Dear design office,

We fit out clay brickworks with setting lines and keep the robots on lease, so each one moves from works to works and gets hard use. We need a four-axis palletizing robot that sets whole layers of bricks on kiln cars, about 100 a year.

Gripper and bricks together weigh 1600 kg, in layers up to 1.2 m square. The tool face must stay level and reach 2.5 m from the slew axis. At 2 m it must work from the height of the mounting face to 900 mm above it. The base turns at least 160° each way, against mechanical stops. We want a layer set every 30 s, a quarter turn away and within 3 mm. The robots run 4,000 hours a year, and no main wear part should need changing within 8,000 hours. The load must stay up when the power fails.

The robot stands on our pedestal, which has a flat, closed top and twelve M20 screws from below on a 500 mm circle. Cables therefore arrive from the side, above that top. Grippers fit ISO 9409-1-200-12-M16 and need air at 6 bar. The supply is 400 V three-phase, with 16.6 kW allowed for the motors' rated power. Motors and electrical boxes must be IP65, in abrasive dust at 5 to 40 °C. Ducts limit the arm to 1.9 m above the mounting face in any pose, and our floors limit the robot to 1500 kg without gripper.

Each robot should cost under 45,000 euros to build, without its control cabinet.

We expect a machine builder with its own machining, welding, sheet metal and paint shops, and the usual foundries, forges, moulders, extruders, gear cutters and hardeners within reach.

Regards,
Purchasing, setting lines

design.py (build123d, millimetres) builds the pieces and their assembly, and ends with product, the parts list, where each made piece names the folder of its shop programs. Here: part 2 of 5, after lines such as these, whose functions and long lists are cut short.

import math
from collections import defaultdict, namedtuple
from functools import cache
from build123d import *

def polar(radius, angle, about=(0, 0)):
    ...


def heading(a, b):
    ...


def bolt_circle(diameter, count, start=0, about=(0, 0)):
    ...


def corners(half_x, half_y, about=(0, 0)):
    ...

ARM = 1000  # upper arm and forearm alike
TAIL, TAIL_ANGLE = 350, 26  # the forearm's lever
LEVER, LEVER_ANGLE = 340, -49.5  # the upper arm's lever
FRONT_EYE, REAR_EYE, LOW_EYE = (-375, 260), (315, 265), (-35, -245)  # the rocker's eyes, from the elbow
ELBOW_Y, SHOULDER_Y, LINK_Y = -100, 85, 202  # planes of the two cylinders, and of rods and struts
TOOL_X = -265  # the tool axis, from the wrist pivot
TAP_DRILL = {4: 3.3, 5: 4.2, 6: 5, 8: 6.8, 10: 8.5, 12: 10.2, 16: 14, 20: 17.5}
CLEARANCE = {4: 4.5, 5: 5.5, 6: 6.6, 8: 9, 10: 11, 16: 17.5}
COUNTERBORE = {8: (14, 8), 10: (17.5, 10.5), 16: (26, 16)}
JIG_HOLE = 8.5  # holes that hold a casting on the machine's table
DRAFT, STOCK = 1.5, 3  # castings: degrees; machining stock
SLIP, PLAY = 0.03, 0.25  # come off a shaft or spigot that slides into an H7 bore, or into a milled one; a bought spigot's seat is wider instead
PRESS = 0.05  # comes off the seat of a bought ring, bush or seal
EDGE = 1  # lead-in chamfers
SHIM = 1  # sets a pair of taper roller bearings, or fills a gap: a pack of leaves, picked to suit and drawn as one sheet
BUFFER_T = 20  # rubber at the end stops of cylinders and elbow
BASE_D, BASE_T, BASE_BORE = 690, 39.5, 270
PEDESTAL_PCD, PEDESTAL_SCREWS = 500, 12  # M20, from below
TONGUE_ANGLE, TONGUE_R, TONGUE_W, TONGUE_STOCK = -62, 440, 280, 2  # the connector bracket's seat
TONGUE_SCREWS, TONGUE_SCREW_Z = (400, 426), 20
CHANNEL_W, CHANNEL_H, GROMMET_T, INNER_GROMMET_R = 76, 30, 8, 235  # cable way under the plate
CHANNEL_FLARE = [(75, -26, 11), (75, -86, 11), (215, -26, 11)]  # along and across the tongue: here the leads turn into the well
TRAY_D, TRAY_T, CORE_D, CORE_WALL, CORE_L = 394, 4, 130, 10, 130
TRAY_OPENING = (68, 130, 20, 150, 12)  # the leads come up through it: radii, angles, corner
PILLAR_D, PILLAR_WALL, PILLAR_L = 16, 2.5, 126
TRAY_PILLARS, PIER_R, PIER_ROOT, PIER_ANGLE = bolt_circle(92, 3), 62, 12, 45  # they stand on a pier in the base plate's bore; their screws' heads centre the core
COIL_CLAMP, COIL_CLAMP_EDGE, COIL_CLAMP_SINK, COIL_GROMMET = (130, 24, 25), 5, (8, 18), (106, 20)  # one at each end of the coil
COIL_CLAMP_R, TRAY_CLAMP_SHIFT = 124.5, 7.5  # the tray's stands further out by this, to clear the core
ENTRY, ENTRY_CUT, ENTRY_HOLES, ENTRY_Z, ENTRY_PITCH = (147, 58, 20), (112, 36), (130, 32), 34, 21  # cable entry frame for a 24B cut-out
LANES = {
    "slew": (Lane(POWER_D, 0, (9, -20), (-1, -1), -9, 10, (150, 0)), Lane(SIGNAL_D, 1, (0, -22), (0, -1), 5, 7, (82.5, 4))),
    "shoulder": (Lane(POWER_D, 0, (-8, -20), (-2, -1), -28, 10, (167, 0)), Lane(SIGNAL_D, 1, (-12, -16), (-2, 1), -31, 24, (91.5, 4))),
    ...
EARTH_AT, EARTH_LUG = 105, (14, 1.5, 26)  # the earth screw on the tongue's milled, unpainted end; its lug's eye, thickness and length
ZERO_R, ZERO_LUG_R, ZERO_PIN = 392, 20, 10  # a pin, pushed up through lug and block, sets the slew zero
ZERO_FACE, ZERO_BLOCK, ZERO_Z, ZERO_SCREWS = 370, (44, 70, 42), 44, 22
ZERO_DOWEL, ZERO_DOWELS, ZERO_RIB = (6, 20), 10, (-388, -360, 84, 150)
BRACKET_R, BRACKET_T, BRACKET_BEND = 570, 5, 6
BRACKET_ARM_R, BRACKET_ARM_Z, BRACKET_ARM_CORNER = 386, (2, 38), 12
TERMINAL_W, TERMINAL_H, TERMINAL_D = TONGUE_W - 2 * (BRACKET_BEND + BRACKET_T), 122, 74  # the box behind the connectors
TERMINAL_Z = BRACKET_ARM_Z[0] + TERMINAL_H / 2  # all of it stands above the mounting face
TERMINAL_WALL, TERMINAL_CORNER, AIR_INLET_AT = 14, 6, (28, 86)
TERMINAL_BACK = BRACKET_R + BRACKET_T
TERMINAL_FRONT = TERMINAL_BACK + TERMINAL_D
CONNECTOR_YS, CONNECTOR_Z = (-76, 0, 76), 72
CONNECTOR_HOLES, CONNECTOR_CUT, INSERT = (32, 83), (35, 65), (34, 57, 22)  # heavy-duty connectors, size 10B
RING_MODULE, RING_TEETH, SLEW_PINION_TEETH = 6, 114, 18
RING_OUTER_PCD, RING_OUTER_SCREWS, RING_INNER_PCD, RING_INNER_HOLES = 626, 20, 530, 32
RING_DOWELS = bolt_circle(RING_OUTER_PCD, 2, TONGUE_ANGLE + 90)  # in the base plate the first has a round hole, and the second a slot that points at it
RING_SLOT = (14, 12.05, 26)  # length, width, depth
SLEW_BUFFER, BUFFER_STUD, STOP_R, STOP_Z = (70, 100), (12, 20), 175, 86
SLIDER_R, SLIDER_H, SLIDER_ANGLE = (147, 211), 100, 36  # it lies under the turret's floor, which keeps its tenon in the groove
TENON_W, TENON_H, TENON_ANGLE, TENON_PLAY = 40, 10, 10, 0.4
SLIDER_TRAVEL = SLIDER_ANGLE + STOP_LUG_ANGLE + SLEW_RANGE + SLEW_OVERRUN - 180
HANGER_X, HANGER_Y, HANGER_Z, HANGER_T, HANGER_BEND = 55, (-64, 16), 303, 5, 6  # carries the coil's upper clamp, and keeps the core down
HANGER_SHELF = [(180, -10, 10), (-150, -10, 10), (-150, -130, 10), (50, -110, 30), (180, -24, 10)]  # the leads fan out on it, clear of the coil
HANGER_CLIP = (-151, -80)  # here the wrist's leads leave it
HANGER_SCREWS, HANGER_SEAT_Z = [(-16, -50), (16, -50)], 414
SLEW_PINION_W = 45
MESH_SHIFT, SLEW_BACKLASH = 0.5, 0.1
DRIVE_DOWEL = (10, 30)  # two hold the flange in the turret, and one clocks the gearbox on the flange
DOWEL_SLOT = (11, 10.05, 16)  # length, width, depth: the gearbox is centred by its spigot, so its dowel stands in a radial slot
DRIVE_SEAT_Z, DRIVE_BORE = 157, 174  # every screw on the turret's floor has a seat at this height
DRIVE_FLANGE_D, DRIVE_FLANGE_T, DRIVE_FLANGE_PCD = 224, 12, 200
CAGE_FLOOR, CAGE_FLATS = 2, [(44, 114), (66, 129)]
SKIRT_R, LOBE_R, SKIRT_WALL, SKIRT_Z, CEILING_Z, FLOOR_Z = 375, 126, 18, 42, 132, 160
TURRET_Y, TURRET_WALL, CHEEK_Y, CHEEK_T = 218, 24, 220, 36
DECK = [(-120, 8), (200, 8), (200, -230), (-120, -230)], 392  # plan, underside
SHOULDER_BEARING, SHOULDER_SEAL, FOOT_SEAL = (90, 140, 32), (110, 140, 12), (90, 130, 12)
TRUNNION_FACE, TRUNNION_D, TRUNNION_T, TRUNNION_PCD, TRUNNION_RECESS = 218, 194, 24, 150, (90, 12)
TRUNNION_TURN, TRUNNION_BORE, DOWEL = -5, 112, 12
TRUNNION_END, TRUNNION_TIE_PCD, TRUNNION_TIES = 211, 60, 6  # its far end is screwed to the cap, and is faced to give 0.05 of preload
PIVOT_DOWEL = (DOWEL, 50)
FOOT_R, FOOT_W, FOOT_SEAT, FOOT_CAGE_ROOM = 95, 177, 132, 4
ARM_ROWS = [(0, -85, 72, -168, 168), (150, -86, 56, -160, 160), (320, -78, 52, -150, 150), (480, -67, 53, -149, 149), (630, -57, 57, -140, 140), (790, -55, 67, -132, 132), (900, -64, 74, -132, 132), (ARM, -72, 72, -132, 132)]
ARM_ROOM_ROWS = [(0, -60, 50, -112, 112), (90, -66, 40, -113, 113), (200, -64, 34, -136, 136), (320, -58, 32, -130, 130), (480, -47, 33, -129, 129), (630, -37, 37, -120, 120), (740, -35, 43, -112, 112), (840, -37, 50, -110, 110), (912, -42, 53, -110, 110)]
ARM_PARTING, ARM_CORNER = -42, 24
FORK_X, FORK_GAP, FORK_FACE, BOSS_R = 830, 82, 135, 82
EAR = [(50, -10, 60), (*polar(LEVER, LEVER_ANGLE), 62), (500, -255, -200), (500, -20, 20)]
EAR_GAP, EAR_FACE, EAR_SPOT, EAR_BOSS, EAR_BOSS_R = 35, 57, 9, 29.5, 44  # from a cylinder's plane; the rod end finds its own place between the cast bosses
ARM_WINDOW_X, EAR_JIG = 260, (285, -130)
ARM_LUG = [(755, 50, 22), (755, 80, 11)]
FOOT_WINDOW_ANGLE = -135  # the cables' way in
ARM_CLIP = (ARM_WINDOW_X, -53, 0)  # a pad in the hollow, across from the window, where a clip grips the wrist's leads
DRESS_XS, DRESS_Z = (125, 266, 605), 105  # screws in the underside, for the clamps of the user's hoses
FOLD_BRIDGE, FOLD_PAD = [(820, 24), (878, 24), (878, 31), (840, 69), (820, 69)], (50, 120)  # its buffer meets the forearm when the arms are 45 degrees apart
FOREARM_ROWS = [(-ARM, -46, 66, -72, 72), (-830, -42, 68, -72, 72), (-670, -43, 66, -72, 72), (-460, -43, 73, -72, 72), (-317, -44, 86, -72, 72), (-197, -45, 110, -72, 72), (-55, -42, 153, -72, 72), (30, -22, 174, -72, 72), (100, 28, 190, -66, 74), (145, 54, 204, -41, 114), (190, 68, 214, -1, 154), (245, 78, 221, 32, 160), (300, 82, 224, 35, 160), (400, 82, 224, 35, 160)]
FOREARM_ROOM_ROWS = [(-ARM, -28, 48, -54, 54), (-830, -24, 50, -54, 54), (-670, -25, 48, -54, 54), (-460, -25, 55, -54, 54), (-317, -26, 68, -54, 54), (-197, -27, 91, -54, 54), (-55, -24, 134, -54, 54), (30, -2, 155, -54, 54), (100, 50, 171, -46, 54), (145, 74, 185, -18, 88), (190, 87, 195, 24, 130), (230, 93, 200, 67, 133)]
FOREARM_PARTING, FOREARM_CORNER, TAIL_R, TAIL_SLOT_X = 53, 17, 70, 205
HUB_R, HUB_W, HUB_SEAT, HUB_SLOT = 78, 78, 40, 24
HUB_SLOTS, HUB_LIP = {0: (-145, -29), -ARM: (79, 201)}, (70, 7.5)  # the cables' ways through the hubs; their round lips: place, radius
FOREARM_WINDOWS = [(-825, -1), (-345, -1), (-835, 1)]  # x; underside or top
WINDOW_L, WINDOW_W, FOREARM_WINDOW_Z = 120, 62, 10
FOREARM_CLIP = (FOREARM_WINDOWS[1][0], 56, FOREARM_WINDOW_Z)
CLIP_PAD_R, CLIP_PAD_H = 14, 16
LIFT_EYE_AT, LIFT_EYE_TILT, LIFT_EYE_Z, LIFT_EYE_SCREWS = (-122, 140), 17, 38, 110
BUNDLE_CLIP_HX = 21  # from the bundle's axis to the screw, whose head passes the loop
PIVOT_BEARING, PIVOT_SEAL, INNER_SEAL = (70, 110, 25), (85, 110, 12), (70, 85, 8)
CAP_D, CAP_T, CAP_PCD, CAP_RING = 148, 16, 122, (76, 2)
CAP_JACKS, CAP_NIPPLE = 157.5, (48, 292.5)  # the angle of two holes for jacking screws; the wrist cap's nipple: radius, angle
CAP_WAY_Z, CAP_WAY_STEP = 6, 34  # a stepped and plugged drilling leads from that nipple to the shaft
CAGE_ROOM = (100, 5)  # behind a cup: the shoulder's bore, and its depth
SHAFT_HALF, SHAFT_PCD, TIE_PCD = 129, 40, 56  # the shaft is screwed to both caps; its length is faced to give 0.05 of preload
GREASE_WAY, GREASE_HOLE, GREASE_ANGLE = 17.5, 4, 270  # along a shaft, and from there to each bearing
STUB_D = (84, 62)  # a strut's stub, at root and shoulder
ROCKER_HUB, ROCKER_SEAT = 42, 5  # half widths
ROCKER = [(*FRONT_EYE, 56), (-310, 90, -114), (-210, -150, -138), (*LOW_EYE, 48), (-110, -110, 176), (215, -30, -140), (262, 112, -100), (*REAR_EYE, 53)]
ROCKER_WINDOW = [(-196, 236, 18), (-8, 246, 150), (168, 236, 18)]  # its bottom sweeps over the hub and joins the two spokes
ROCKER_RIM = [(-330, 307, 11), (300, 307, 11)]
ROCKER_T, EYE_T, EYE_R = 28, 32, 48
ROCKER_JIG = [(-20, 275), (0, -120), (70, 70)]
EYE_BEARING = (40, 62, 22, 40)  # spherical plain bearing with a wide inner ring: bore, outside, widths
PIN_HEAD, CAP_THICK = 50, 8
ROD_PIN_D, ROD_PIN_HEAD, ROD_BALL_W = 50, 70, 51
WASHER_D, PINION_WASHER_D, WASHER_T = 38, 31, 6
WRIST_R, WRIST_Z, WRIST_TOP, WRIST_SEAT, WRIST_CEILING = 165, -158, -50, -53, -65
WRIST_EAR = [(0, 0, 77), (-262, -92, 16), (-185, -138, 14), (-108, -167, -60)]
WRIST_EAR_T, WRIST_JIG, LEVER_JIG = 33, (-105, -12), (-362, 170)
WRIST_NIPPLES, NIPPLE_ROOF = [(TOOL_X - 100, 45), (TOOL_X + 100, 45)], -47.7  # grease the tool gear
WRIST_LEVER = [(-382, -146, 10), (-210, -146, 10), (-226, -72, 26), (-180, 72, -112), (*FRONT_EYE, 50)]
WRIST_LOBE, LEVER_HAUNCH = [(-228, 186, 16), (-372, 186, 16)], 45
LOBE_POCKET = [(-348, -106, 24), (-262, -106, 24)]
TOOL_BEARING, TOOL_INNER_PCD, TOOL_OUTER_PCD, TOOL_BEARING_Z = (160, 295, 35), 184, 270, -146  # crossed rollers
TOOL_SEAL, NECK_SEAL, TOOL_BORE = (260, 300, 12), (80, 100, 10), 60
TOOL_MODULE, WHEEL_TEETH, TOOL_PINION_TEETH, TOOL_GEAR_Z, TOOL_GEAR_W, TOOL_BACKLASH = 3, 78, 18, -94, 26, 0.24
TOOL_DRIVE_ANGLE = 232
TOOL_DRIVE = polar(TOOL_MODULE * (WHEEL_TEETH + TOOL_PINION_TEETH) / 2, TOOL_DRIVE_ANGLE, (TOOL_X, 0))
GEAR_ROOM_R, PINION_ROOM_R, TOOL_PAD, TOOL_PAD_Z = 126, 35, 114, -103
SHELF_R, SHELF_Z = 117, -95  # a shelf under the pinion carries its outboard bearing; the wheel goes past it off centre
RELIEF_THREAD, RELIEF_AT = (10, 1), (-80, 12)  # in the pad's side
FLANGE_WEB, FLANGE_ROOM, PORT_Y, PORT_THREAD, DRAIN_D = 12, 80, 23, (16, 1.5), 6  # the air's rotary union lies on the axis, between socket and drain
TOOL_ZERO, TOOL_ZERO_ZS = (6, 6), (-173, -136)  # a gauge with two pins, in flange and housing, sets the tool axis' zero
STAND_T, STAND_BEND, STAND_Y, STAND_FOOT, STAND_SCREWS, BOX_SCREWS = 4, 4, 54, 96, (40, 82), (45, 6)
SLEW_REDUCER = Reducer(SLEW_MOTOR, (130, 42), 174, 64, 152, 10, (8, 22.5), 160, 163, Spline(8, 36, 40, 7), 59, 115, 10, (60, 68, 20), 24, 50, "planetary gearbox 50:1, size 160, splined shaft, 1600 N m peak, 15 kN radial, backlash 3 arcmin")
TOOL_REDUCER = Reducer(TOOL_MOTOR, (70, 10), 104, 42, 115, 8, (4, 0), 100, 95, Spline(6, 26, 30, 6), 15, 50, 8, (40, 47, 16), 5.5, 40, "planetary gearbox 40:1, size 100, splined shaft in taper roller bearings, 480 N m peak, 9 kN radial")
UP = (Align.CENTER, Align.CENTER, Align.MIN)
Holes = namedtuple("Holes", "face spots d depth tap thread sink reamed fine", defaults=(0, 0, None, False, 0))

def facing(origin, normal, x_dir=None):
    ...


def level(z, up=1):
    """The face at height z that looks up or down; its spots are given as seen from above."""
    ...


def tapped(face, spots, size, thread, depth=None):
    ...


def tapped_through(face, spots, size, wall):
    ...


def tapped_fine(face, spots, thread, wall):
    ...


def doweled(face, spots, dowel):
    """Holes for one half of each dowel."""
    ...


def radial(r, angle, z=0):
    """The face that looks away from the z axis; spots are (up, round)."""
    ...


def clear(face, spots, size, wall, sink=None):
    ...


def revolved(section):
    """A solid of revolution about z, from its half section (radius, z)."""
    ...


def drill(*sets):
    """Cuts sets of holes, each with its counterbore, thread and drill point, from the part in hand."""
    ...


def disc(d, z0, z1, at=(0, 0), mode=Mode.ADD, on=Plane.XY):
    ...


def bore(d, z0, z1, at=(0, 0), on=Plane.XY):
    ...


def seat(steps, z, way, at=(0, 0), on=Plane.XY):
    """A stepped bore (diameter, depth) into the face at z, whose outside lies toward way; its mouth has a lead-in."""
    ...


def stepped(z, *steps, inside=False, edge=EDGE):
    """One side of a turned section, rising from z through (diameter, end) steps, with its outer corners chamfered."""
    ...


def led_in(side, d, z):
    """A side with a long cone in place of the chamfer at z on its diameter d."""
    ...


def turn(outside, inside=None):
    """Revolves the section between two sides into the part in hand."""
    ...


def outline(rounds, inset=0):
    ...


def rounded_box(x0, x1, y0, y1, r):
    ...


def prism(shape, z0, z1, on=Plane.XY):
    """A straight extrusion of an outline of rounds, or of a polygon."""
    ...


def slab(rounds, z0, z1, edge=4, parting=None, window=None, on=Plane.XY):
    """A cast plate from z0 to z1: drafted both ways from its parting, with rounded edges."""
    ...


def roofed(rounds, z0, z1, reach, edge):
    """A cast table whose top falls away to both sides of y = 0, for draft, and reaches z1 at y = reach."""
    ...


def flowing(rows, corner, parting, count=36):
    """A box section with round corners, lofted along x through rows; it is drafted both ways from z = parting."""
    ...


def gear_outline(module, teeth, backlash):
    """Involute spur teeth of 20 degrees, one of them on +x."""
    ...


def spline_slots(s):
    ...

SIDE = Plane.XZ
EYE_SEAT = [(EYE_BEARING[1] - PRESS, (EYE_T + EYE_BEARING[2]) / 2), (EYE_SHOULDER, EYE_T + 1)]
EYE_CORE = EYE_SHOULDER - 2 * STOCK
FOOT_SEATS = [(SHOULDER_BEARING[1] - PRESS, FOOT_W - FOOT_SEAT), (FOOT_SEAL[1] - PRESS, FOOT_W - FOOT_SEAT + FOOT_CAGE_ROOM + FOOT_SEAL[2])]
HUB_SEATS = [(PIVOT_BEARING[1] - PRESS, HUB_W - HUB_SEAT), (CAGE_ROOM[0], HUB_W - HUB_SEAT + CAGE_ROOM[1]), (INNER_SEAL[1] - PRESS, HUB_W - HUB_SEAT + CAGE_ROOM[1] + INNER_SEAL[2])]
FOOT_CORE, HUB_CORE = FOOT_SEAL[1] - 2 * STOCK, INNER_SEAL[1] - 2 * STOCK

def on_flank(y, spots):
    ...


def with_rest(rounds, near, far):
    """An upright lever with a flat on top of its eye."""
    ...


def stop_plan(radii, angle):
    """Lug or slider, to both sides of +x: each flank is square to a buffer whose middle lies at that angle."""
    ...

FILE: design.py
def fork_bosses(pin, z):
    """The bosses inside the ears of a cylinder's fork."""
    return [prism([(*pin, EAR_BOSS_R)], *sorted((z + way * EAR_BOSS, z + way * (EAR_GAP + 5)))) for way in (1, -1)]


def bore_fork(pin, z):
    for way in (1, -1):
        bore(ROD_PIN_HEAD + 6, z + way * EAR_FACE, z + way * (EAR_FACE + EAR_SPOT), pin)
        seat([(ROD_PIN_D, EAR_FACE)], z + way * EAR_FACE, way, pin)


@cache
def upper_arm_body():
    pin, z = polar(LEVER, LEVER_ANGLE), -SHOULDER_Y
    with BuildPart() as body:
        add(flowing(ARM_ROWS, ARM_CORNER, ARM_PARTING, 21))
        add(slab([(0, 0, FOOT_R + 2)], -FOOT_W, FOOT_W, 4, ARM_PARTING))
        add(slab([(ARM, 0, BOSS_R + 1)], -FORK_FACE - STOCK, FORK_FACE + STOCK, 3, ARM_PARTING))
        add(slab(EAR, z + EAR_GAP, z + EAR_FACE + STOCK, 4, ARM_PARTING))
        add(slab(EAR, z - EAR_FACE - STOCK, z - EAR_GAP, 4))
        add(fork_bosses(pin, z))
        add(slab(ARM_LUG, ARM_PARTING - 15, 100, 3, ARM_PARTING))
    return body.part


def window_core(x, y0, y1, z):
    """An oval window through a wall that faces along y."""
    return prism([(x - (WINDOW_L - WINDOW_W) / 2, z, WINDOW_W / 2), (x + (WINDOW_L - WINDOW_W) / 2, z, WINDOW_W / 2)], -max(y0, y1), -min(y0, y1), SIDE)


def clip_face(at):
    """The face of a clip's pad, at its screw: it looks into the hollow, and its y runs along the arm."""
    x, y, z = at
    return facing((x, y, z + BUNDLE_CLIP_HX), (0, -math.copysign(1, y), 0), (0, 0, 1))


def clip_pad(at):
    return prism([(0, 0, CLIP_PAD_R), (-BUNDLE_CLIP_HX, 0, CLIP_PAD_R)], -CLIP_PAD_H, 0, clip_face(at))


def fork_gap():
    return slab(rounded_box(FORK_X, ARM + 130, -130, 130, 10), -FORK_GAP, FORK_GAP, 0, ARM_PARTING)


@cache
def upper_arm_rooms():
    with BuildPart() as inside:
        add(flowing(ARM_ROOM_ROWS, 12, None, 22))
        disc(2 * (FOOT_R - 23), 19 - FOOT_SEAT, FOOT_SEAT - 19)
        disc(FOOT_CORE, -FOOT_W, FOOT_W)
        for way in (1, -1):
            disc(SHOULDER_BEARING[1] - 2 * STOCK, way * (FOOT_SEAT + STOCK), way * (FOOT_W + 5))
        add(Rot(0, 0, FOOT_WINDOW_ANGLE) * prism(rounded_box(-48, 48, -10, 90, 20), 0, FOOT_R + 8, Plane.YZ))
        add(window_core(ARM_WINDOW_X, 0, 66, 0))
        add(clip_pad(ARM_CLIP), mode=Mode.SUBTRACT)
        add(fork_gap())
        add(prism(FOLD_BRIDGE, -FORK_FACE, FORK_FACE), mode=Mode.SUBTRACT)
        disc(PIVOT_SEAL[0] - 2 * STOCK, -FORK_FACE - 8, FORK_FACE + 8, (ARM, 0))
    return [inside.part, prism([(*polar(LEVER, LEVER_ANGLE), ROD_PIN_D / 2 - STOCK)], -SHOULDER_Y - EAR_FACE - 8, -SHOULDER_Y + EAR_FACE + 8)]


@cache
def underside(x):
    point, normal = max(upper_arm_body().find_intersection_points(Axis((x, 0, DRESS_Z), (0, 1, 0))), key=lambda hit: hit[0].Y)
    return Plane(point, z_dir=normal)


def fold_face():
    """The bridge's face that carries the buffer."""
    a, b = FOLD_BRIDGE[2:4]
    return facing(((a[0] + b[0]) / 2, (a[1] + b[1]) / 2, 0), (*polar(1, heading(a, b) - 90), 0), (*polar(1, heading(a, b)), 0))


def upper_arm_holes():
    caps = bolt_circle(CAP_PCD, 8, 0, (ARM, 0))
    return {
        **{f"cap {way}": tapped(level(way * FORK_FACE, way), caps, 10, 30, FORK_FACE - FORK_GAP + 1) for way in (1, -1)},
        **{f"dress {x}": tapped(underside(x), [(0, 0)], 8, 12.5) for x in DRESS_XS},
        "clip": tapped(clip_face(ARM_CLIP), [(0, 0)], 6, 12),
        **{f"jig {way}": Holes(level(way * FOOT_W, way), [(82, -12)], JIG_HOLE, 62) for way in (1, -1)},
        **{f"ear jig {way}": Holes(level(way * (EAR_FACE + STOCK) - SHOULDER_Y, way), [EAR_JIG], JIG_HOLE, EAR_FACE - EAR_GAP + 4) for way in (1, -1)},
    }

def make_upper_arm():
    with BuildPart() as arm:
        add(upper_arm_body())
        add(upper_arm_rooms(), mode=Mode.SUBTRACT)
        for way in (1, -1):
            seat(FOOT_SEATS, way * FOOT_W, way)
            bore(2 * BOSS_R + 10, way * FORK_FACE, way * (FORK_FACE + 5), (ARM, 0))
            seat([(PIVOT_SEAL[0], FORK_FACE - FORK_GAP + 1)], way * FORK_FACE, way, (ARM, 0))
        bore_fork(polar(LEVER, LEVER_ANGLE), -SHOULDER_Y)
        drill(*upper_arm_holes().values())
    return arm.part


def lift_eye_face():
    return Plane((*LIFT_EYE_AT, LIFT_EYE_Z), (*polar(1, LIFT_EYE_TILT), 0), (*polar(1, LIFT_EYE_TILT + 90), 0))


@cache
def forearm_body():
    pin = polar(TAIL, TAIL_ANGLE)
    with BuildPart() as body:
        add(flowing(FOREARM_ROWS, FOREARM_CORNER, FOREARM_PARTING, 50))
        add(slab([(*pin, TAIL_R), (100, 290, 20), (-1100, 200, 20), (-1100, -150, 20), (100, -150, 20), (230, -40, -90)], -100, 170, 0, FOREARM_PARTING), mode=Mode.INTERSECT)
        for x in HUB_SLOTS:
            add(slab([(x, 0, HUB_R + 2)], -HUB_W, HUB_W, 3, FOREARM_PARTING))
        pad = Pos(*LIFT_EYE_AT) * Rot(0, 0, LIFT_EYE_TILT)
        add(pad * slab(rounded_box(-72, 72, -20, STOCK + 1, 6), LIFT_EYE_Z - 22, LIFT_EYE_Z + 22, 3, FOREARM_PARTING))
    return body.part


def tail_slot():
    return prism(rounded_box(TAIL_SLOT_X, 420, 40, 260, 10), -ELBOW_Y - EAR_GAP, -ELBOW_Y + EAR_GAP)


@cache
def forearm_rooms():
    pin = polar(TAIL, TAIL_ANGLE)
    with BuildPart() as inside:
        add(flowing(FOREARM_ROOM_ROWS, 10, None, 44))
        add(tail_slot())
        add(fork_bosses(pin, -ELBOW_Y), mode=Mode.SUBTRACT)
        disc(ROD_PIN_D - 2 * STOCK, -ELBOW_Y - EAR_FACE - EAR_SPOT - 2, -ELBOW_Y + EAR_FACE + EAR_SPOT + 2, pin)
        for x, (first, last) in HUB_SLOTS.items():
            for way in (1, -1):
                bore(2 * HUB_R - 6, way * HUB_SLOT, way * HUB_W, (x, 0))
                disc(PIVOT_BEARING[1] - 2 * STOCK, way * (HUB_SEAT + STOCK), way * (HUB_W + 5), (x, 0))
            disc(HUB_CORE, -HUB_W, HUB_W, (x, 0))
            disc(2 * HUB_R - 32, -HUB_SLOT, HUB_SLOT, (x, 0))
            add(prism([(x, 0), *(polar(HUB_R + 18, first + (last - first) * k / 3, (x, 0)) for k in range(4))], -HUB_SLOT, HUB_SLOT))
            for angle in (first, last):
                bore(2 * HUB_LIP[1], -HUB_SLOT, HUB_SLOT, polar(HUB_LIP[0], angle, (x, 0)))
        for x, way in FOREARM_WINDOWS:
            add(window_core(x, 10, 78 if way > 0 else -54, FOREARM_WINDOW_Z))
        add(clip_pad(FOREARM_CLIP), mode=Mode.SUBTRACT)
    return [inside.part]


def forearm_holes():
    return {
        "lifting eye": tapped_through(lift_eye_face(), [(-LIFT_EYE_SCREWS / 2, 0), (LIFT_EYE_SCREWS / 2, 0)], 10, 28),
        "clip": tapped(clip_face(FOREARM_CLIP), [(0, 0)], 6, 12),
        **{f"jig {way}": Holes(level(way * HUB_W, way), [(-66, 10), (66 - ARM, 10)], JIG_HOLE, HUB_W - HUB_SLOT + 1) for way in (1, -1)},
    }


def make_forearm():
    with BuildPart() as arm:
        add(forearm_body())
        add(forearm_rooms(), mode=Mode.SUBTRACT)
        for x in HUB_SLOTS:
            for way in (1, -1):
                seat(HUB_SEATS, way * HUB_W, way, (x, 0))
        bore_fork(polar(TAIL, TAIL_ANGLE), -ELBOW_Y)
        add(prism(corners(76, 30), 0, 10, lift_eye_face()), mode=Mode.SUBTRACT)
        drill(*forearm_holes().values())
    return arm.part


@cache
def rocker_body():
    with BuildPart() as body:
        add(slab(ROCKER, -ROCKER_T / 2, ROCKER_T / 2, 5, window=ROCKER_WINDOW))
        add(slab(ROCKER_RIM, -ROCKER_T / 2 - 3, ROCKER_T / 2 + 3, 3))
        for eye in (FRONT_EYE, REAR_EYE, LOW_EYE):
            add(slab([(*eye, EYE_R - 4)], -EYE_T / 2, EYE_T / 2, 2))
        add(slab([(0, 0, HUB_R)], -ROCKER_HUB, ROCKER_HUB, 4))
    return body.part


def rocker_rooms():
    hub = [(PIVOT_BEARING[1] - 2 * STOCK, -ROCKER_SEAT - STOCK), (CAGE_ROOM[0] - 2 * STOCK, ROCKER_SEAT + STOCK), (PIVOT_BEARING[1] - 2 * STOCK, ROCKER_HUB + 5)]
    side = stepped(-ROCKER_HUB - 5, *hub, edge=0)
    return [revolved([(0, side[0][1]), *side, (0, side[-1][1])]), *(prism([(*eye, EYE_CORE / 2)], -EYE_T / 2 - 5, EYE_T / 2 + 5) for eye in (FRONT_EYE, REAR_EYE, LOW_EYE))]


def rocker_holes():
    return {"jig": Holes(level(ROCKER_T / 2), ROCKER_JIG, JIG_HOLE, ROCKER_T + 1)}


def make_rocker():
    with BuildPart() as rocker:
        add(rocker_body())
        add(rocker_rooms(), mode=Mode.SUBTRACT)
        for way in (1, -1):
            seat([(PIVOT_BEARING[1] - PRESS, ROCKER_HUB - ROCKER_SEAT)], way * ROCKER_HUB, way)
        bore(CAGE_ROOM[0], -ROCKER_SEAT, ROCKER_SEAT)
        for eye in (FRONT_EYE, REAR_EYE, LOW_EYE):
            seat(EYE_SEAT, EYE_T / 2, 1, eye)
        drill(*rocker_holes().values())
    return rocker.part


TOOL_SEATS = [(TOOL_SEAL[1] - PRESS, TOOL_SEAL[2]), (TOOL_BEARING[1] + PLAY, TOOL_BEARING_Z + TOOL_BEARING[2] - WRIST_Z)]
NEEDLE_SEAT = [(TOOL_REDUCER.needles[1] - PRESS, TOOL_REDUCER.needles[2] + 1)]


def wrist_lever():
    inner, root = LINK_Y - EYE_T / 2, WRIST_TOP - 3
    with BuildPart() as lever:
        add(with_rest(WRIST_LEVER, -LINK_Y - EYE_T / 2, -inner))
        with BuildPart() as haunch:
            add(prism([(x, z, r - 5) for x, z, r in WRIST_LEVER], -LINK_Y, LEVER_HAUNCH - inner, SIDE))
            add(prism(rounded_box(0, inner + 0.5, root, 2 * FRONT_EYE[1], LEVER_HAUNCH), 2 * FRONT_EYE[0], 0, Plane.YZ), mode=Mode.SUBTRACT)
    return lever.part


@cache
def wrist_body():
    pad = [(*polar((TOOL_PAD / 2 - 12) * math.sqrt(2), TOOL_DRIVE_ANGLE + 90 * k, TOOL_DRIVE), 12) for k in range(4)]
    drum = (TOOL_X, 0, WRIST_R)
    with BuildPart() as body:
        add(wrist_lever())
        add(roofed([drum, *WRIST_LOBE, drum, (*TOOL_DRIVE, PINION_ROOM_R + 14)], WRIST_Z, WRIST_TOP - 1, WRIST_R, 5))
        add(roofed(pad, TOOL_PAD_Z, WRIST_TOP, WRIST_R, 3))
        for way in (1, -1):
            add(slab(WRIST_EAR, *sorted((way * (FORK_FACE - WRIST_EAR_T), way * (FORK_FACE - 1))), 4, on=SIDE))
            add(slab([(0, 0, HUB_R + 1)], *sorted((way * FORK_GAP, way * (FORK_FACE + STOCK))), 3, way * (FORK_FACE - WRIST_EAR_T / 2 - 0.5), on=SIDE))
    return body.part


@cache
def wrist_rooms():
    shoulder = TOOL_BEARING_Z + TOOL_BEARING[2] - STOCK
    with BuildPart() as inside:
        disc(2 * GEAR_ROOM_R, shoulder, WRIST_CEILING, (TOOL_X, 0))
        add(Pos(TOOL_X, 0) * Rot(0, 0, TOOL_DRIVE_ANGLE) * prism(corners(10, SHELF_R, (SHELF_R + 10, 0)), shoulder, SHELF_Z - 1), mode=Mode.SUBTRACT)
        disc(TOOL_BEARING[1] - 2 * STOCK, WRIST_Z - 5, shoulder, (TOOL_X, 0))
        disc(NECK_SEAL[1] - 2 * STOCK, shoulder, WRIST_TOP + 10, (TOOL_X, 0))
        disc(2 * PINION_ROOM_R - 2 * STOCK, SHELF_Z + STOCK, WRIST_TOP + 10, TOOL_DRIVE)
    with BuildPart() as pocket:
        add(prism(LOBE_POCKET, -LINK_Y - EYE_T / 2 - 12, -GEAR_ROOM_R / 2, SIDE))
        bore(2 * WRIST_R, WRIST_Z, WRIST_TOP, (TOOL_X, 0))
        fillet(pocket.faces().sort_by(Axis.Y)[0].edges(), 8)
    return [inside.part, pocket.part, prism([(0, 0, PIVOT_SEAL[0] / 2 - STOCK)], -FORK_FACE - 8, FORK_FACE + 8, SIDE), prism([(*FRONT_EYE, EYE_CORE / 2)], -LINK_Y - EYE_T / 2 - 5, -LINK_Y + EYE_T / 2 + 5, SIDE)]


def wrist_holes():
    top, caps = WRIST_SEAT - WRIST_CEILING, bolt_circle(CAP_PCD, 8)
    return {
        "near cap": tapped(*on_flank(-FORK_FACE, caps), 10, 30, FORK_FACE - FORK_GAP + 1),
        "far cap": tapped(*on_flank(FORK_FACE, caps), 10, 30, FORK_FACE - FORK_GAP + 1),
        "bearing": tapped(level(TOOL_BEARING_Z + TOOL_BEARING[2], -1), bolt_circle(TOOL_OUTER_PCD, 12, TOOL_DRIVE_ANGLE, (TOOL_X, 0))[1:], 10, 20),
        "reducer": tapped(level(WRIST_SEAT), bolt_circle(TOOL_REDUCER.pcd, 4, TOOL_DRIVE_ANGLE, TOOL_DRIVE), 8, top + 3),
        **{f"jig {way}": Holes(*on_flank(way * (FORK_FACE - 1), [WRIST_JIG]), JIG_HOLE, WRIST_EAR_T) for way in (1, -1)},
        "lever jig": Holes(*on_flank(LINK_Y + EYE_T / 2, [LEVER_JIG]), JIG_HOLE, EYE_T + 1),
        "nipples": tapped(level(NIPPLE_ROOF), WRIST_NIPPLES, 6, 10, NIPPLE_ROOF - WRIST_CEILING + 1),
        "relief": tapped_fine(Plane(Pos(*TOOL_DRIVE) * radial(TOOL_PAD / 2, TOOL_DRIVE_ANGLE + 45).location), [RELIEF_AT], RELIEF_THREAD, TOOL_PAD / 2 - PINION_ROOM_R + 3),
        "zero": Holes(Plane(Pos(TOOL_X, 0) * radial(WRIST_R, 0).location), [(TOOL_ZERO_ZS[1], 0)], *TOOL_ZERO, reamed=True),
        "stand": tapped_through(level(WRIST_SEAT), [(TOOL_X + i * STAND_SCREWS[0], STAND_SCREWS[1]) for i in (-1, 1)], 8, top),
    }


def wrist_flats():
    """The machined places on top of the wrist: for the reducer, and for the box's stand."""
    pad = [(*polar(TOOL_PAD / 2 * math.sqrt(2) - 10, TOOL_DRIVE_ANGLE + 90 * k, TOOL_DRIVE), 11) for k in range(4)]
    return pad, rounded_box(TOOL_X - 70, TOOL_X + 70, STAND_Y - 4, STAND_FOOT + 3, 9)


def make_wrist_housing():
    with BuildPart() as wrist:
        add(wrist_body())
        add(wrist_rooms(), mode=Mode.SUBTRACT)
        seat(TOOL_SEATS, WRIST_Z, -1, (TOOL_X, 0))
        for flat in (*wrist_flats(), [(TOOL_X, 0, NECK_SEAL[1] / 2 + 8)]):
            add(prism(flat, WRIST_SEAT, WRIST_TOP + 8), mode=Mode.SUBTRACT)
        seat([(NECK_SEAL[1] - PRESS, WRIST_SEAT - WRIST_CEILING + 1)], WRIST_SEAT, 1, (TOOL_X, 0))
        seat([(2 * PINION_ROOM_R, WRIST_SEAT - SHELF_Z)], WRIST_SEAT, 1, TOOL_DRIVE)
        seat(NEEDLE_SEAT, SHELF_Z, 1, TOOL_DRIVE)
        for way in (1, -1):
            bore(2 * HUB_R + 8, way * FORK_FACE, way * (FORK_FACE + 5), on=SIDE)
            seat([(PIVOT_SEAL[0], FORK_FACE - FORK_GAP + 1)], way * FORK_FACE, way, on=SIDE)
        seat(EYE_SEAT, -LINK_Y - EYE_T / 2, -1, FRONT_EYE, SIDE)
        drill(*wrist_holes().values())
    return wrist.part


# ---- Base
def tongue(r, across=0):
    """A place on the base plate's tongue: r from the slew axis, and across it."""
    return polar(across, TONGUE_ANGLE + 90, polar(r, TONGUE_ANGLE))


def base_outline(stock):
    """Corners, anticlockwise, each with the middle of the arc that leads to it, if any."""
    r, half = BASE_D / 2, TONGUE_W / 2
    root, neck = math.sqrt(r * r - half * half), math.sqrt(r * r - ZERO_LUG_R**2)
    lug = [((-neck, ZERO_LUG_R), (0, r)), ((-ZERO_R, ZERO_LUG_R), None), ((-ZERO_R, -ZERO_LUG_R), (-ZERO_R - ZERO_LUG_R, 0)), ((-neck, -ZERO_LUG_R), None)]
    return [*lug, (tongue(root, -half), polar(r, -130)), (tongue(TONGUE_R + stock, -half), None), (tongue(TONGUE_R + stock, half), None), (tongue(root, half), None)]


def base_holes():
    sides = {way: facing((*tongue(0, way * TONGUE_W / 2), TONGUE_SCREW_Z), (*polar(way, TONGUE_ANGLE + 90), 0), (*polar(1, TONGUE_ANGLE), 0)) for way in (1, -1)}
    return {
        "ring": tapped_through(level(BASE_T), bolt_circle(RING_OUTER_PCD, RING_OUTER_SCREWS, TONGUE_ANGLE + 180 / RING_OUTER_SCREWS), 16, BASE_T),
        "pedestal": tapped_through(level(BASE_T), bolt_circle(PEDESTAL_PCD, PEDESTAL_SCREWS, TONGUE_ANGLE + 180 / PEDESTAL_SCREWS), 20, BASE_T),
        "dowel": doweled(level(BASE_T), RING_DOWELS[:1], PIVOT_DOWEL),
        "earth": tapped(facing((*tongue(TONGUE_R, EARTH_AT), TONGUE_SCREW_Z), (*polar(1, TONGUE_ANGLE), 0), (*polar(1, TONGUE_ANGLE - 90), 0)), [(0, 0)], 8, 18),
        "lifting": tapped_through(level(BASE_T), bolt_circle(PEDESTAL_PCD, 4, TONGUE_ANGLE + 360 / PEDESTAL_SCREWS), 10, BASE_T),
        "tray": tapped_through(level(BASE_T), TRAY_PILLARS, 10, BASE_T),
        "zero": Holes(level(BASE_T), [(-ZERO_R, 0)], ZERO_PIN, BASE_T + 3, reamed=True),
        **{f"bracket {way}": tapped(face, [(r, 0) for r in TONGUE_SCREWS], 10, 19) for way, face in sides.items()},
    }


def base_plan(stock=0):
    points = base_outline(stock)
    with BuildSketch() as plan:
        with BuildLine():
            for (start, _), (end, middle) in zip(points[-1:] + points, points):
                ThreePointArc(start, middle, end) if middle else Line(start, end)
        make_face()
        Circle(BASE_BORE / 2, mode=Mode.SUBTRACT)
        with Locations(polar(BASE_BORE / 4, PIER_ANGLE)):
            SlotCenterToCenter(BASE_BORE / 2, 2 * PIER_R, PIER_ANGLE)
        fillet([v for v in plan.vertices() if abs(math.hypot(v.X, v.Y) - BASE_BORE / 2) < EDGE], PIER_ROOT)
    return plan.face()


def tenon_plan(travel=0, play=0):
    """The slider's tenon, to both sides of +x, or the groove in which it has that travel and play."""
    r = sum(SLIDER_R) / 2
    half = TENON_ANGLE + travel - math.degrees(play / 2 / r)
    return SlotArc(CenterArc((0, 0), r, -half, 2 * half), TENON_W + play).face()


def slider_groove():
    return Pos(0, 0, BASE_T) * Rot(0, 0, TONGUE_ANGLE + 180) * tenon_plan(SLIDER_TRAVEL, TENON_PLAY)


def ring_slot():
    return Pos(*RING_DOWELS[1], BASE_T) * Rot(0, 0, heading(*RING_DOWELS)) * SlotOverall(*RING_SLOT[:2]).face()


def make_base_plate():
    groove, slot = slider_groove(), ring_slot()
    with BuildPart() as plate:
        extrude(base_plan(), BASE_T, dir=(0, 0, 1))
        add(prism([tongue(r, a * CHANNEL_W / 2) for r, a in ((PIER_R + 1, -1), (TONGUE_R + 1, -1), (TONGUE_R + 1, 1), (PIER_R + 1, 1))], 0, CHANNEL_H), mode=Mode.SUBTRACT)
        add(Rot(0, 0, TONGUE_ANGLE) * prism(CHANNEL_FLARE, 0, CHANNEL_H), mode=Mode.SUBTRACT)
        extrude(groove, TENON_H + TENON_PLAY, dir=(0, 0, -1), mode=Mode.SUBTRACT)
        extrude(slot, RING_SLOT[2], dir=(0, 0, -1), mode=Mode.SUBTRACT)
        drill(*base_holes().values())
    return plate.part


def make_cable_grommet():
    """Grips each lead at both ends of the channel; the holes are drawn as the leads stretch them."""
    with BuildPart() as grommet:
        add(prism(corners(CHANNEL_W / 2, CHANNEL_H / 2, (0, CHANNEL_H / 2)), 0, GROMMET_T))
        for pair in LANES.values():
            for lane in pair:
                bore(lane.d, 0, GROMMET_T, (lane.across, lane.height))
    return grommet.part


def make_hanger_grommet():
    """Grips each lead in a coil clamp, on the hanger and on the tray; x points away from the slew axis."""
    wide, high = COIL_GROMMET
    with BuildPart() as grommet:
        add(prism(corners(wide / 2, high / 2, (0, high / 2)), 0, GROMMET_T))
        for pair in LANES.values():
            for lane in pair:
                bore(lane.d, 0, GROMMET_T, (lane.band[0] - COIL_CLAMP_R, high / 2 + lane.band[1]))
    return grommet.part


def coil_clamp_screws(x=0, way=1):
    """Of a clamp whose middle lies at x, and which reaches from y = 0 toward way."""
    return [(x + side * (COIL_CLAMP[0] + COIL_GROMMET[0]) / 4, way * COIL_CLAMP[1] / 2) for side in (-1, 1)]


def coil_clamp_holes():
    return {"screws": clear(level(COIL_CLAMP[2]), coil_clamp_screws(), 4, COIL_CLAMP[2], COIL_CLAMP_SINK)}


def make_coil_clamp():
    """A bridge over the band, which leaves it for the coil at y = 0; the next turn lies on its rounded back."""
    with BuildPart() as clamp:
        Box(*COIL_CLAMP, align=(Align.CENTER, Align.MIN, Align.MIN))
        fillet(clamp.edges().filter_by(Axis.X).group_by(Axis.Z)[-1], COIL_CLAMP_EDGE)
        Box(COIL_GROMMET[0], 2 * COIL_CLAMP[1], COIL_GROMMET[1], align=UP, mode=Mode.SUBTRACT)
        drill(*coil_clamp_holes().values())
    return clamp.part


def tray_holes():
    return {"clamp": tapped_through(level(TRAY_T), coil_clamp_screws(COIL_CLAMP_R + TRAY_CLAMP_SHIFT), 4, TRAY_T)}


def tray_plan():
    inner, outer, first, last, corner = TRAY_OPENING
    with BuildSketch() as opening:
        with BuildLine():
            for r in (inner, outer):
                CenterArc((0, 0), r, first, last - first)
            for angle in (first, last):
                Line(polar(inner, angle), polar(outer, angle))
        make_face()
        fillet(opening.vertices(), corner)
    with BuildSketch() as plan:
        Circle(TRAY_D / 2)
        add(opening.sketch, mode=Mode.SUBTRACT)
        with Locations(*TRAY_PILLARS):
            Circle(CLEARANCE[10] / 2, mode=Mode.SUBTRACT)
    return plan.face()


def make_coil_tray():
    plan = tray_plan()
    with BuildPart() as tray:
        extrude(plan, TRAY_T, dir=(0, 0, 1))
        drill(*tray_holes().values())
    return tray.part


def make_coil_pillar():
    with BuildPart() as pillar:
        disc(PILLAR_D, 0, PILLAR_L)
        bore(PILLAR_D - 2 * PILLAR_WALL, 0, PILLAR_L)
    return pillar.part


def make_coil_core():
    with BuildPart() as core:
        disc(CORE_D, 0, CORE_L)
        bore(CORE_D - 2 * CORE_WALL, 0, CORE_L)
    return core.part


def terminal_plan(inset=0, corner=TERMINAL_CORNER):
    """The terminal box's outline, across and up."""
    return rounded_box(inset - TERMINAL_W / 2, TERMINAL_W / 2 - inset, TERMINAL_Z - TERMINAL_H / 2 + inset, TERMINAL_Z + TERMINAL_H / 2 - inset, corner)


TERMINAL_ROOM = terminal_plan(TERMINAL_WALL, 14)
TERMINAL_SCREWS = corners(TERMINAL_W / 2 - 9, TERMINAL_H / 2 - 9, (0, TERMINAL_Z)) + [(i * y, TERMINAL_Z + j * (TERMINAL_H - TERMINAL_WALL) / 2) for i in (1, -1) for j, y in ((1, TERMINAL_W / 6), (-1, ENTRY[0] / 2 + 7))]
ENTRY_SCREWS = corners(ENTRY_HOLES[0] / 2, ENTRY_HOLES[1] / 2, (0, ENTRY_Z))


def inward(r, spots):
    """The face at r that looks toward the slew axis, with its spots (across, up)."""
    return facing((r, 0, 0), (-1, 0, 0)), [(y, -z) for y, z in spots]


def connector_cuts():
    return [rounded_box(y - CONNECTOR_CUT[0] / 2, y + CONNECTOR_CUT[0] / 2, CONNECTOR_Z - CONNECTOR_CUT[1] / 2, CONNECTOR_Z + CONNECTOR_CUT[1] / 2, 4) for y in CONNECTOR_YS]


def bracket_holes():
    return {"entry": tapped_through(*inward(BRACKET_R, ENTRY_SCREWS), 5, BRACKET_T)}


def make_connector_bracket():
    """Two arms and the terminal box's back; x runs out from the slew axis."""
    half, wall = TONGUE_W / 2, BRACKET_T
    with BuildPart() as bracket:
        with BuildSketch(Plane.XY.offset(BRACKET_ARM_Z[0])):
            for grow, mode in ((wall, Mode.ADD), (0, Mode.SUBTRACT)):
                add(outline(rounded_box(0, BRACKET_R + grow, -half - grow, half + grow, BRACKET_BEND + grow)), mode=mode)
            split(bisect_by=Plane.YZ.offset(BRACKET_ARM_R))
        extrude(amount=BRACKET_ARM_Z[1] - BRACKET_ARM_Z[0])
        fillet(bracket.edges().filter_by(Axis.Y).group_by(Axis.X)[0], BRACKET_ARM_CORNER)
        add(prism(terminal_plan(), BRACKET_R, TERMINAL_BACK, Plane.YZ))
        add(prism(corners(ENTRY_CUT[0] / 2, ENTRY_CUT[1] / 2, (0, ENTRY_Z)), BRACKET_R, TERMINAL_BACK, Plane.YZ), mode=Mode.SUBTRACT)
        for spot in TERMINAL_SCREWS:
            bore(CLEARANCE[5], BRACKET_R, TERMINAL_BACK, spot, Plane.YZ)
        for r in TONGUE_SCREWS:
            bore(CLEARANCE[10], -TONGUE_W, TONGUE_W, (r, TONGUE_SCREW_Z), SIDE)
        drill(*bracket_holes().values())
    return bracket.part

def terminal_box_holes():
    """The screws' holes are blind, so the box stays tight."""
    side = facing((TERMINAL_BACK + AIR_INLET_AT[0], TERMINAL_W / 2, AIR_INLET_AT[1]), (0, 1, 0))
    return {
        "back": tapped(*inward(TERMINAL_BACK, TERMINAL_SCREWS), 5, 13),
        "connectors": tapped(Plane.YZ.offset(TERMINAL_FRONT), [p for y in CONNECTOR_YS for p in corners(CONNECTOR_HOLES[0] / 2, CONNECTOR_HOLES[1] / 2, (y, CONNECTOR_Z))], 4, 9.5),
        "air": tapped_fine(side, [(0, 0)], PORT_THREAD, TERMINAL_WALL),
    }


def make_terminal_box():
    """A tub that shuts in the connectors' terminals; the bracket is its lid."""
    with BuildPart() as box:
        add(prism(terminal_plan(), TERMINAL_BACK, TERMINAL_FRONT, Plane.YZ))
        add(prism(TERMINAL_ROOM, TERMINAL_BACK, TERMINAL_FRONT - TERMINAL_WALL, Plane.YZ), mode=Mode.SUBTRACT)
        add([prism(cut, TERMINAL_BACK, TERMINAL_FRONT, Plane.YZ) for cut in connector_cuts()], mode=Mode.SUBTRACT)
        drill(*terminal_box_holes().values())
    return box.part


def slider_holes():
    flanks = {way: Rot(0, 0, way * SLIDER_ANGLE) * facing((STOP_R, -way * SLEW_BUFFER[1] / 2, STOP_Z - BASE_T), (0, way, 0)).location for way in (1, -1)}
    return {f"buffer {way}": tapped(Plane(at), [(0, 0)], BUFFER_STUD[0], BUFFER_STUD[1] + 4) for way, at in flanks.items()}


def make_stop_slider():
    plan, tenon = stop_plan(SLIDER_R, SLIDER_ANGLE), tenon_plan()
    with BuildPart() as slider:
        extrude(plan, SLIDER_H - TENON_H, dir=(0, 0, 1))
        extrude(tenon, TENON_H, dir=(0, 0, -1))
        drill(*slider_holes().values())
    return slider.part


def make_fold_buffer():
    with BuildPart() as pad:
        Box(*FOLD_PAD, BUFFER_T, align=UP)
    return pad.part


def hanger_holes():
    shelf = level(HANGER_Z + HANGER_T)
    return {
        "deck": tapped_through(level(DECK[1]), HANGER_SCREWS, 6, HANGER_T),
        "clamp": tapped_through(shelf, coil_clamp_screws(COIL_CLAMP_R, -1), 4, HANGER_T),
        "clip": tapped_through(facing((*HANGER_CLIP, shelf.origin.Z), (0, 0, 1), (0, 1, 0)), [(BUNDLE_CLIP_HX, 0)], 6, HANGER_T),
    }


def make_cable_hanger():
    """A C of sheet under the deck, whose lower leg widens to a shelf over the coil."""
    top, back = HANGER_Y
    with BuildPart() as hanger:
        with BuildSketch(Plane.YZ):
            for inset, mode in ((0, Mode.ADD), (HANGER_T, Mode.SUBTRACT)):
                add(outline(rounded_box(2 * top, back - inset, HANGER_Z + inset, DECK[1] - inset, HANGER_BEND + HANGER_T - inset)), mode=mode)
            split(bisect_by=Plane.YZ.offset(top))
        extrude(amount=HANGER_X, both=True)
        add(prism(HANGER_SHELF, HANGER_Z, HANGER_Z + HANGER_T))
        drill(*hanger_holes().values())
    return hanger.part


def zero_block_holes():
    long, _, high = ZERO_BLOCK
    return {
        "screws": clear(facing((-long, 0, high / 2), (-1, 0, 0)), [(-ZERO_SCREWS, 0), (ZERO_SCREWS, 0)], 8, long),
        "dowels": doweled(facing((0, 0, high / 2), (1, 0, 0)), [(-ZERO_DOWELS, 0), (ZERO_DOWELS, 0)], ZERO_DOWEL),
        "pin": Holes(level(high), [(ZERO_FACE - ZERO_R, 0)], ZERO_PIN, high + 3, reamed=True),
    }


def make_zero_block():
    with BuildPart() as block:
        Box(*ZERO_BLOCK, align=(Align.MAX, Align.CENTER, Align.MIN))
        drill(*zero_block_holes().values())
    return block.part


# ---- Turned pieces: each has its two sides (outside, inside), which the lathe's programs follow too
def turned(sides, holes=None):
    with BuildPart() as piece:
        turn(*sides)
        drill(*(holes or {}).values())
    return piece.part


def countersunk(size, z0, z1):
    """The inside of a washer for an ISO 10642 screw."""
    r, top = CLEARANCE[size] / 2, 1.12 * size
    return [(r, z0), (r, z1 - top + r), (top, z1)]


CAGE_END = SKIRT_Z - DRIVE_SEAT_Z
CAGE_SEATS = stepped(CAGE_END + CAGE_FLOOR, (SLEW_REDUCER.needles[1] - PRESS, CAGE_END + CAGE_FLOOR + SLEW_REDUCER.needles[2]), (SLEW_REDUCER.nose[0], DRIVE_FLANGE_T), inside=True)
DRIVE_FLANGE = (
    stepped(CAGE_END, (DRIVE_BORE - 2 * MESH_SHIFT, 0), (DRIVE_FLANGE_D, DRIVE_FLANGE_T)),
    [(0, CAGE_END), (0, CAGE_END + CAGE_FLOOR), (CAGE_SEATS[1][0], CAGE_END + CAGE_FLOOR), *CAGE_SEATS[2:]],
)


def drive_flange_holes():
    top = level(DRIVE_FLANGE_T)
    return {
        "turret": clear(top, bolt_circle(DRIVE_FLANGE_PCD, 8, 22.5), 10, DRIVE_FLANGE_T),
        "turret dowels": Holes(top, bolt_circle(DRIVE_FLANGE_PCD, 2, 90), DRIVE_DOWEL[0], DRIVE_FLANGE_T + 3, reamed=True),
        "reducer": tapped(top, foot_screws(SLEW_REDUCER).spots, SLEW_REDUCER.screw, 30),
    }


def dowel_slot():
    return Pos(*foot_dowel().spots[0], DRIVE_FLANGE_T) * SlotOverall(*DOWEL_SLOT[:2]).face()


def make_drive_flange():
    slot = dowel_slot()
    with BuildPart() as flange:
        turn(*DRIVE_FLANGE)
        for flat, z in CAGE_FLATS:
            add(prism(corners(DRIVE_BORE, DRIVE_BORE, (-flat - DRIVE_BORE, 0)), CAGE_END, z - DRIVE_SEAT_Z), mode=Mode.SUBTRACT)
        extrude(slot, DOWEL_SLOT[2], dir=(0, 0, -1), mode=Mode.SUBTRACT)
        drill(*drive_flange_holes().values())
    return flange.part


# A pinion is pressed onto its spline, so that its flanks have no play. Its hub runs in a needle bearing, which takes three fifths of the tooth force.
# It goes on at 120 C with assembly paste, drawn by a stud in the shaft's end thread, so that no force passes through the gearbox's bearings
Pinion = namedtuple("Pinion", "module teeth wide backlash reducer cap cap_size")
SLEW_PINION = Pinion(RING_MODULE, SLEW_PINION_TEETH, SLEW_PINION_W, SLEW_BACKLASH, SLEW_REDUCER, "Pin cap", (PIN_HEAD, CAP_THICK))
TOOL_PINION = Pinion(TOOL_MODULE, TOOL_PINION_TEETH, TOOL_GEAR_W, TOOL_BACKLASH, TOOL_REDUCER, "Pinion washer", (PINION_WASHER_D, WASHER_T))


def pinion_sides(p, stock=0):
    """The teeth stand on z = 0; the hub under them has a recess for the shaft's cap. Stock is left on hub and bore, to be ground."""
    hub, _, long = p.reducer.needles
    outside = stepped(-long, (hub - SLIP + stock, 0), (p.module * (p.teeth + 2), p.wide))
    return outside, stepped(-long, (p.cap_size[0] + 1, p.cap_size[1] - long), (p.reducer.spline.minor - stock, p.wide), inside=True, edge=0)


def pinion(p):
    spline, long = p.reducer.spline, p.reducer.needles[2]
    with BuildPart() as gear:
        turn(*pinion_sides(p))
        with BuildSketch():
            Circle(p.module * (p.teeth + 3) / 2)
            add(gear_outline(p.module, p.teeth, p.backlash / 2), mode=Mode.SUBTRACT)
        extrude(amount=p.wide, dir=(0, 0, 1), mode=Mode.SUBTRACT)
        add(prism(spline_slots(spline), -long, p.wide), mode=Mode.SUBTRACT)
    return gear.part


def make_slew_pinion():
    return pinion(SLEW_PINION)


def make_tool_pinion():
    return pinion(TOOL_PINION)


def shim(outside, inside, *sets):
    with BuildPart() as leaf:
        with BuildSketch():
            Circle(outside / 2)
            Circle(inside / 2, mode=Mode.SUBTRACT)
            for holes in sets:
                with Locations(*holes.spots):
                    Circle((holes.d + 0.5 * holes.reamed) / 2, mode=Mode.SUBTRACT)
        extrude(amount=SHIM)
    return leaf.part


# Trunnion and shoulder cap share flange, recess and spigot; z = 0 bears on the shim, and the spigot points to -z
TRUNNION_SEAT = TRUNNION_FACE + SHIM
TRUNNION_SHOULDER = FOOT_SEAT + SHOULDER_BEARING[2] - TRUNNION_SEAT
TRUNNION_TIP, RECESS_FLOOR = -TRUNNION_END - TRUNNION_SEAT, TRUNNION_T - TRUNNION_RECESS[1]
CAP_SOCKET_R, CAP_SOCKET_Z = SHOULDER_BEARING[0] / 2, TRUNNION_END - TRUNNION_SEAT  # in the cap, for the trunnion's tip
TRUNNION_STEPS = (SHOULDER_SEAL[0] - SLIP, -CHEEK_T), (TRUNNION_BORE - PLAY, 0), (TRUNNION_D, TRUNNION_T)
RECESS_SIDE = [(0, RECESS_FLOOR), *stepped(RECESS_FLOOR, (TRUNNION_RECESS[0], TRUNNION_T), inside=True, edge=0)]
TRUNNION = (
    led_in(led_in(stepped(TRUNNION_TIP, (SHOULDER_BEARING[0] - SLIP, TRUNNION_SHOULDER), *TRUNNION_STEPS), SHOULDER_SEAL[0], TRUNNION_SHOULDER), FOOT_SEAL[0], TRUNNION_TIP),
    [(0, TRUNNION_TIP), *RECESS_SIDE],
)
SHOULDER_CAP = (
    led_in(stepped(TRUNNION_SHOULDER, *TRUNNION_STEPS), SHOULDER_SEAL[0], TRUNNION_SHOULDER),
    [(CAP_SOCKET_R + EDGE, TRUNNION_SHOULDER), (CAP_SOCKET_R, TRUNNION_SHOULDER + EDGE), (CAP_SOCKET_R, CAP_SOCKET_Z), (0, CAP_SOCKET_Z), *RECESS_SIDE],
)
TRUNNION_TIE_SPOTS = bolt_circle(TRUNNION_TIE_PCD, TRUNNION_TIES)
FOOT_GREASE_Y = FOOT_SEAT - FOOT_CAGE_ROOM / 2  # a way from each end opens between a bearing and its inner seal


def cheek_holes():
    top = level(TRUNNION_T)
    return {
        "screws": clear(top, bolt_circle(TRUNNION_PCD, 8, 22.5), 16, TRUNNION_T, COUNTERBORE[16]),
        "dowels": Holes(top, bolt_circle(TRUNNION_PCD, 2), DOWEL, TRUNNION_T + 3, reamed=True),
    }


def trunnion_holes():
    tip, (near, far) = level(TRUNNION_TIP, -1), (way * FOOT_GREASE_Y - TRUNNION_SEAT for way in (1, -1))
    return {
        **cheek_holes(),
        "puller": tapped(level(RECESS_FLOOR), [(0, 0)], 12, 20, RECESS_FLOOR - near),  # in use it holds the near bearing's nipple
        "grease": Holes(tip, [(0, 0)], TAP_DRILL[12], far - TRUNNION_TIP),
        "bearings": Holes(radial(SHOULDER_BEARING[0] / 2, GREASE_ANGLE), [(near, 0), (far, 0)], GREASE_HOLE, SHOULDER_BEARING[0] / 2),
        "cap": tapped(tip, TRUNNION_TIE_SPOTS, 10, 20),
    }


def shoulder_cap_holes():
    floor, wall = level(RECESS_FLOOR), RECESS_FLOOR - CAP_SOCKET_Z
    return {**cheek_holes(), "shaft": clear(floor, TRUNNION_TIE_SPOTS, 10, wall), "puller": tapped_through(floor, [(0, 0)], 12, wall)}


def make_shoulder_trunnion():
    return turned(TRUNNION, trunnion_holes())


def make_shoulder_cap():
    return turned(SHOULDER_CAP, shoulder_cap_holes())


def make_trunnion_shim():
    holes = trunnion_holes()
    return shim(TRUNNION_D - 1, TRUNNION_BORE + 1, holes["screws"], holes["dowels"])


PIVOT_SHAFT = stepped(-SHAFT_HALF, (PIVOT_BEARING[0] - SLIP, SHAFT_HALF)), None
SHAFT_SPOTS, TIE_SPOTS = bolt_circle(SHAFT_PCD, 3, 90), bolt_circle(TIE_PCD, 3)
GREASE_Z = HUB_SEAT - CAGE_ROOM[1] / 2


def cross_holes(*zs):
    return Holes(radial(PIVOT_BEARING[0] / 2, GREASE_ANGLE), [(z, 0) for z in zs], GREASE_HOLE, PIVOT_BEARING[0] / 2 - GREASE_HOLE)


def pivot_shaft_holes():
    return {
        "cap": tapped(level(SHAFT_HALF), SHAFT_SPOTS, 10, 26),
        "stub cap": tapped(level(-SHAFT_HALF, -1), TIE_SPOTS, 8, 21),
        "grease": Holes(level(SHAFT_HALF), [(0, 0)], GREASE_WAY, SHAFT_HALF + GREASE_Z + GREASE_HOLE / 2),
        "bearings": cross_holes(GREASE_Z, -GREASE_Z),
    }


def make_pivot_shaft():
    return turned(PIVOT_SHAFT, pivot_shaft_holes())


# The caps share flange and spigot; z = 0 bears on the shim
CAP_FACE = FORK_FACE + SHIM
CAP_FOOT, CAP_FLOOR = HUB_SEAT + PIVOT_BEARING[2] - CAP_FACE, SHAFT_HALF - CAP_FACE
STUB_SHOULDER = LINK_Y - EYE_BEARING[3] / 2 - CAP_FACE
STUB_END = STUB_SHOULDER + EYE_BEARING[3] - 0.5
JOURNAL_SHOULDER = LINK_Y - ROCKER_SEAT - PIVOT_BEARING[2] - CAP_FACE
JOURNAL_L = 2 * (ROCKER_SEAT + PIVOT_BEARING[2])
JOURNAL_END = JOURNAL_SHOULDER + JOURNAL_L - SHIM


def cap_sides(*steps, cone=()):
    outside = stepped(CAP_FOOT, (PIVOT_SEAL[0] - SLIP, 0), (CAP_D, CAP_T), *steps)
    for z in (CAP_FOOT, JOURNAL_SHOULDER):
        outside = led_in(outside, PIVOT_SEAL[0], z)
    if cone:
        outside = [p for p in outside if p[1] < CAP_T or p[0] > CAP_D / 2 - 5] + list(cone) + [p for p in outside if p[0] <= EYE_BEARING[0] / 2]
    return outside, [(PIVOT_BEARING[0] / 2 + EDGE, CAP_FOOT), (PIVOT_BEARING[0] / 2, CAP_FOOT + EDGE), (PIVOT_BEARING[0] / 2, CAP_FLOOR), (0, CAP_FLOOR), (0, outside[-1][1])]


WRIST_CAP = cap_sides((CAP_RING[0], CAP_T + CAP_RING[1]))
STUB_CAP = cap_sides((STUB_D[0], STUB_SHOULDER), (EYE_BEARING[0] - SLIP, STUB_END), cone=[(STUB_D[0] / 2, CAP_T), (STUB_D[1] / 2, STUB_SHOULDER - 8), (PIN_HEAD / 2, STUB_SHOULDER)])
TIE_SEAT = CAP_T + 4
TIE_NOTCHES = [[(*at, COUNTERBORE[8][0] / 2) for at in ends] for ends in zip(TIE_SPOTS, bolt_circle(STUB_D[0] + 16, len(TIE_SPOTS)))]  # in the stub's cone, for the screws' heads
ROCKER_CAP = cap_sides((PIVOT_SEAL[0] - SLIP, JOURNAL_SHOULDER), (PIVOT_BEARING[0] - SLIP, JOURNAL_END))


def cap_screws():
    return clear(level(CAP_T), bolt_circle(CAP_PCD, 8), 10, CAP_T, COUNTERBORE[10])


def cap_jacks():
    return tapped_through(level(CAP_T), bolt_circle(CAP_PCD, 2, CAP_JACKS), 8, CAP_T)


def wrist_cap_holes():
    rim = radial(CAP_D / 2, CAP_NIPPLE[1], CAP_WAY_Z)
    face, wall = level(CAP_T + CAP_RING[1]), CAP_T + CAP_RING[1] - CAP_FLOOR
    return {
        "cheek": cap_screws(),
        "shaft": clear(face, SHAFT_SPOTS, 10, wall, COUNTERBORE[10]),
        "jacks": cap_jacks(),
        "step": Holes(rim, [(0, 0)], TAP_DRILL[8], CAP_WAY_STEP),
        "way": Holes(rim.offset(-CAP_WAY_STEP), [(0, 0)], GREASE_HOLE, CAP_D / 2 - CAP_WAY_STEP - 1),
        "nipple": tapped(level(CAP_T), [polar(*CAP_NIPPLE)], 6, CAP_T - CAP_WAY_Z, CAP_T - CAP_WAY_Z + 1),
        "middle": Holes(level(CAP_FLOOR, -1), [(0, 0)], TAP_DRILL[8], CAP_WAY_Z - CAP_FLOOR + 3),
        "plug": tapped(rim, [(0, 0)], 8, 10),
    }


def stub_cap_holes():
    ties = clear(level(TIE_SEAT), TIE_SPOTS, 8, TIE_SEAT - CAP_FLOOR)
    return {"cheek": cap_screws(), "jacks": cap_jacks(), "shaft": ties, "end": tapped(level(STUB_END), [(0, 0)], 10, 22)}


def rocker_cap_holes():
    through = lambda spots: clear(level(JOURNAL_END), spots, 10, JOURNAL_END - CAP_FLOOR)
    return {"cheek": cap_screws(), "jacks": cap_jacks(), "shaft": through(SHAFT_SPOTS), "grease": through([(0, 0)]), "bearings": cross_holes(LINK_Y - CAP_FACE)}


def make_wrist_cap():
    return turned(WRIST_CAP, wrist_cap_holes())


def make_stub_cap():
    with BuildPart() as cap:
        turn(*STUB_CAP)
        add([prism(notch, TIE_SEAT, STUB_END) for notch in TIE_NOTCHES], mode=Mode.SUBTRACT)
        drill(*stub_cap_holes().values())
    return cap.part


def make_rocker_cap():
    return turned(ROCKER_CAP, rocker_cap_holes())
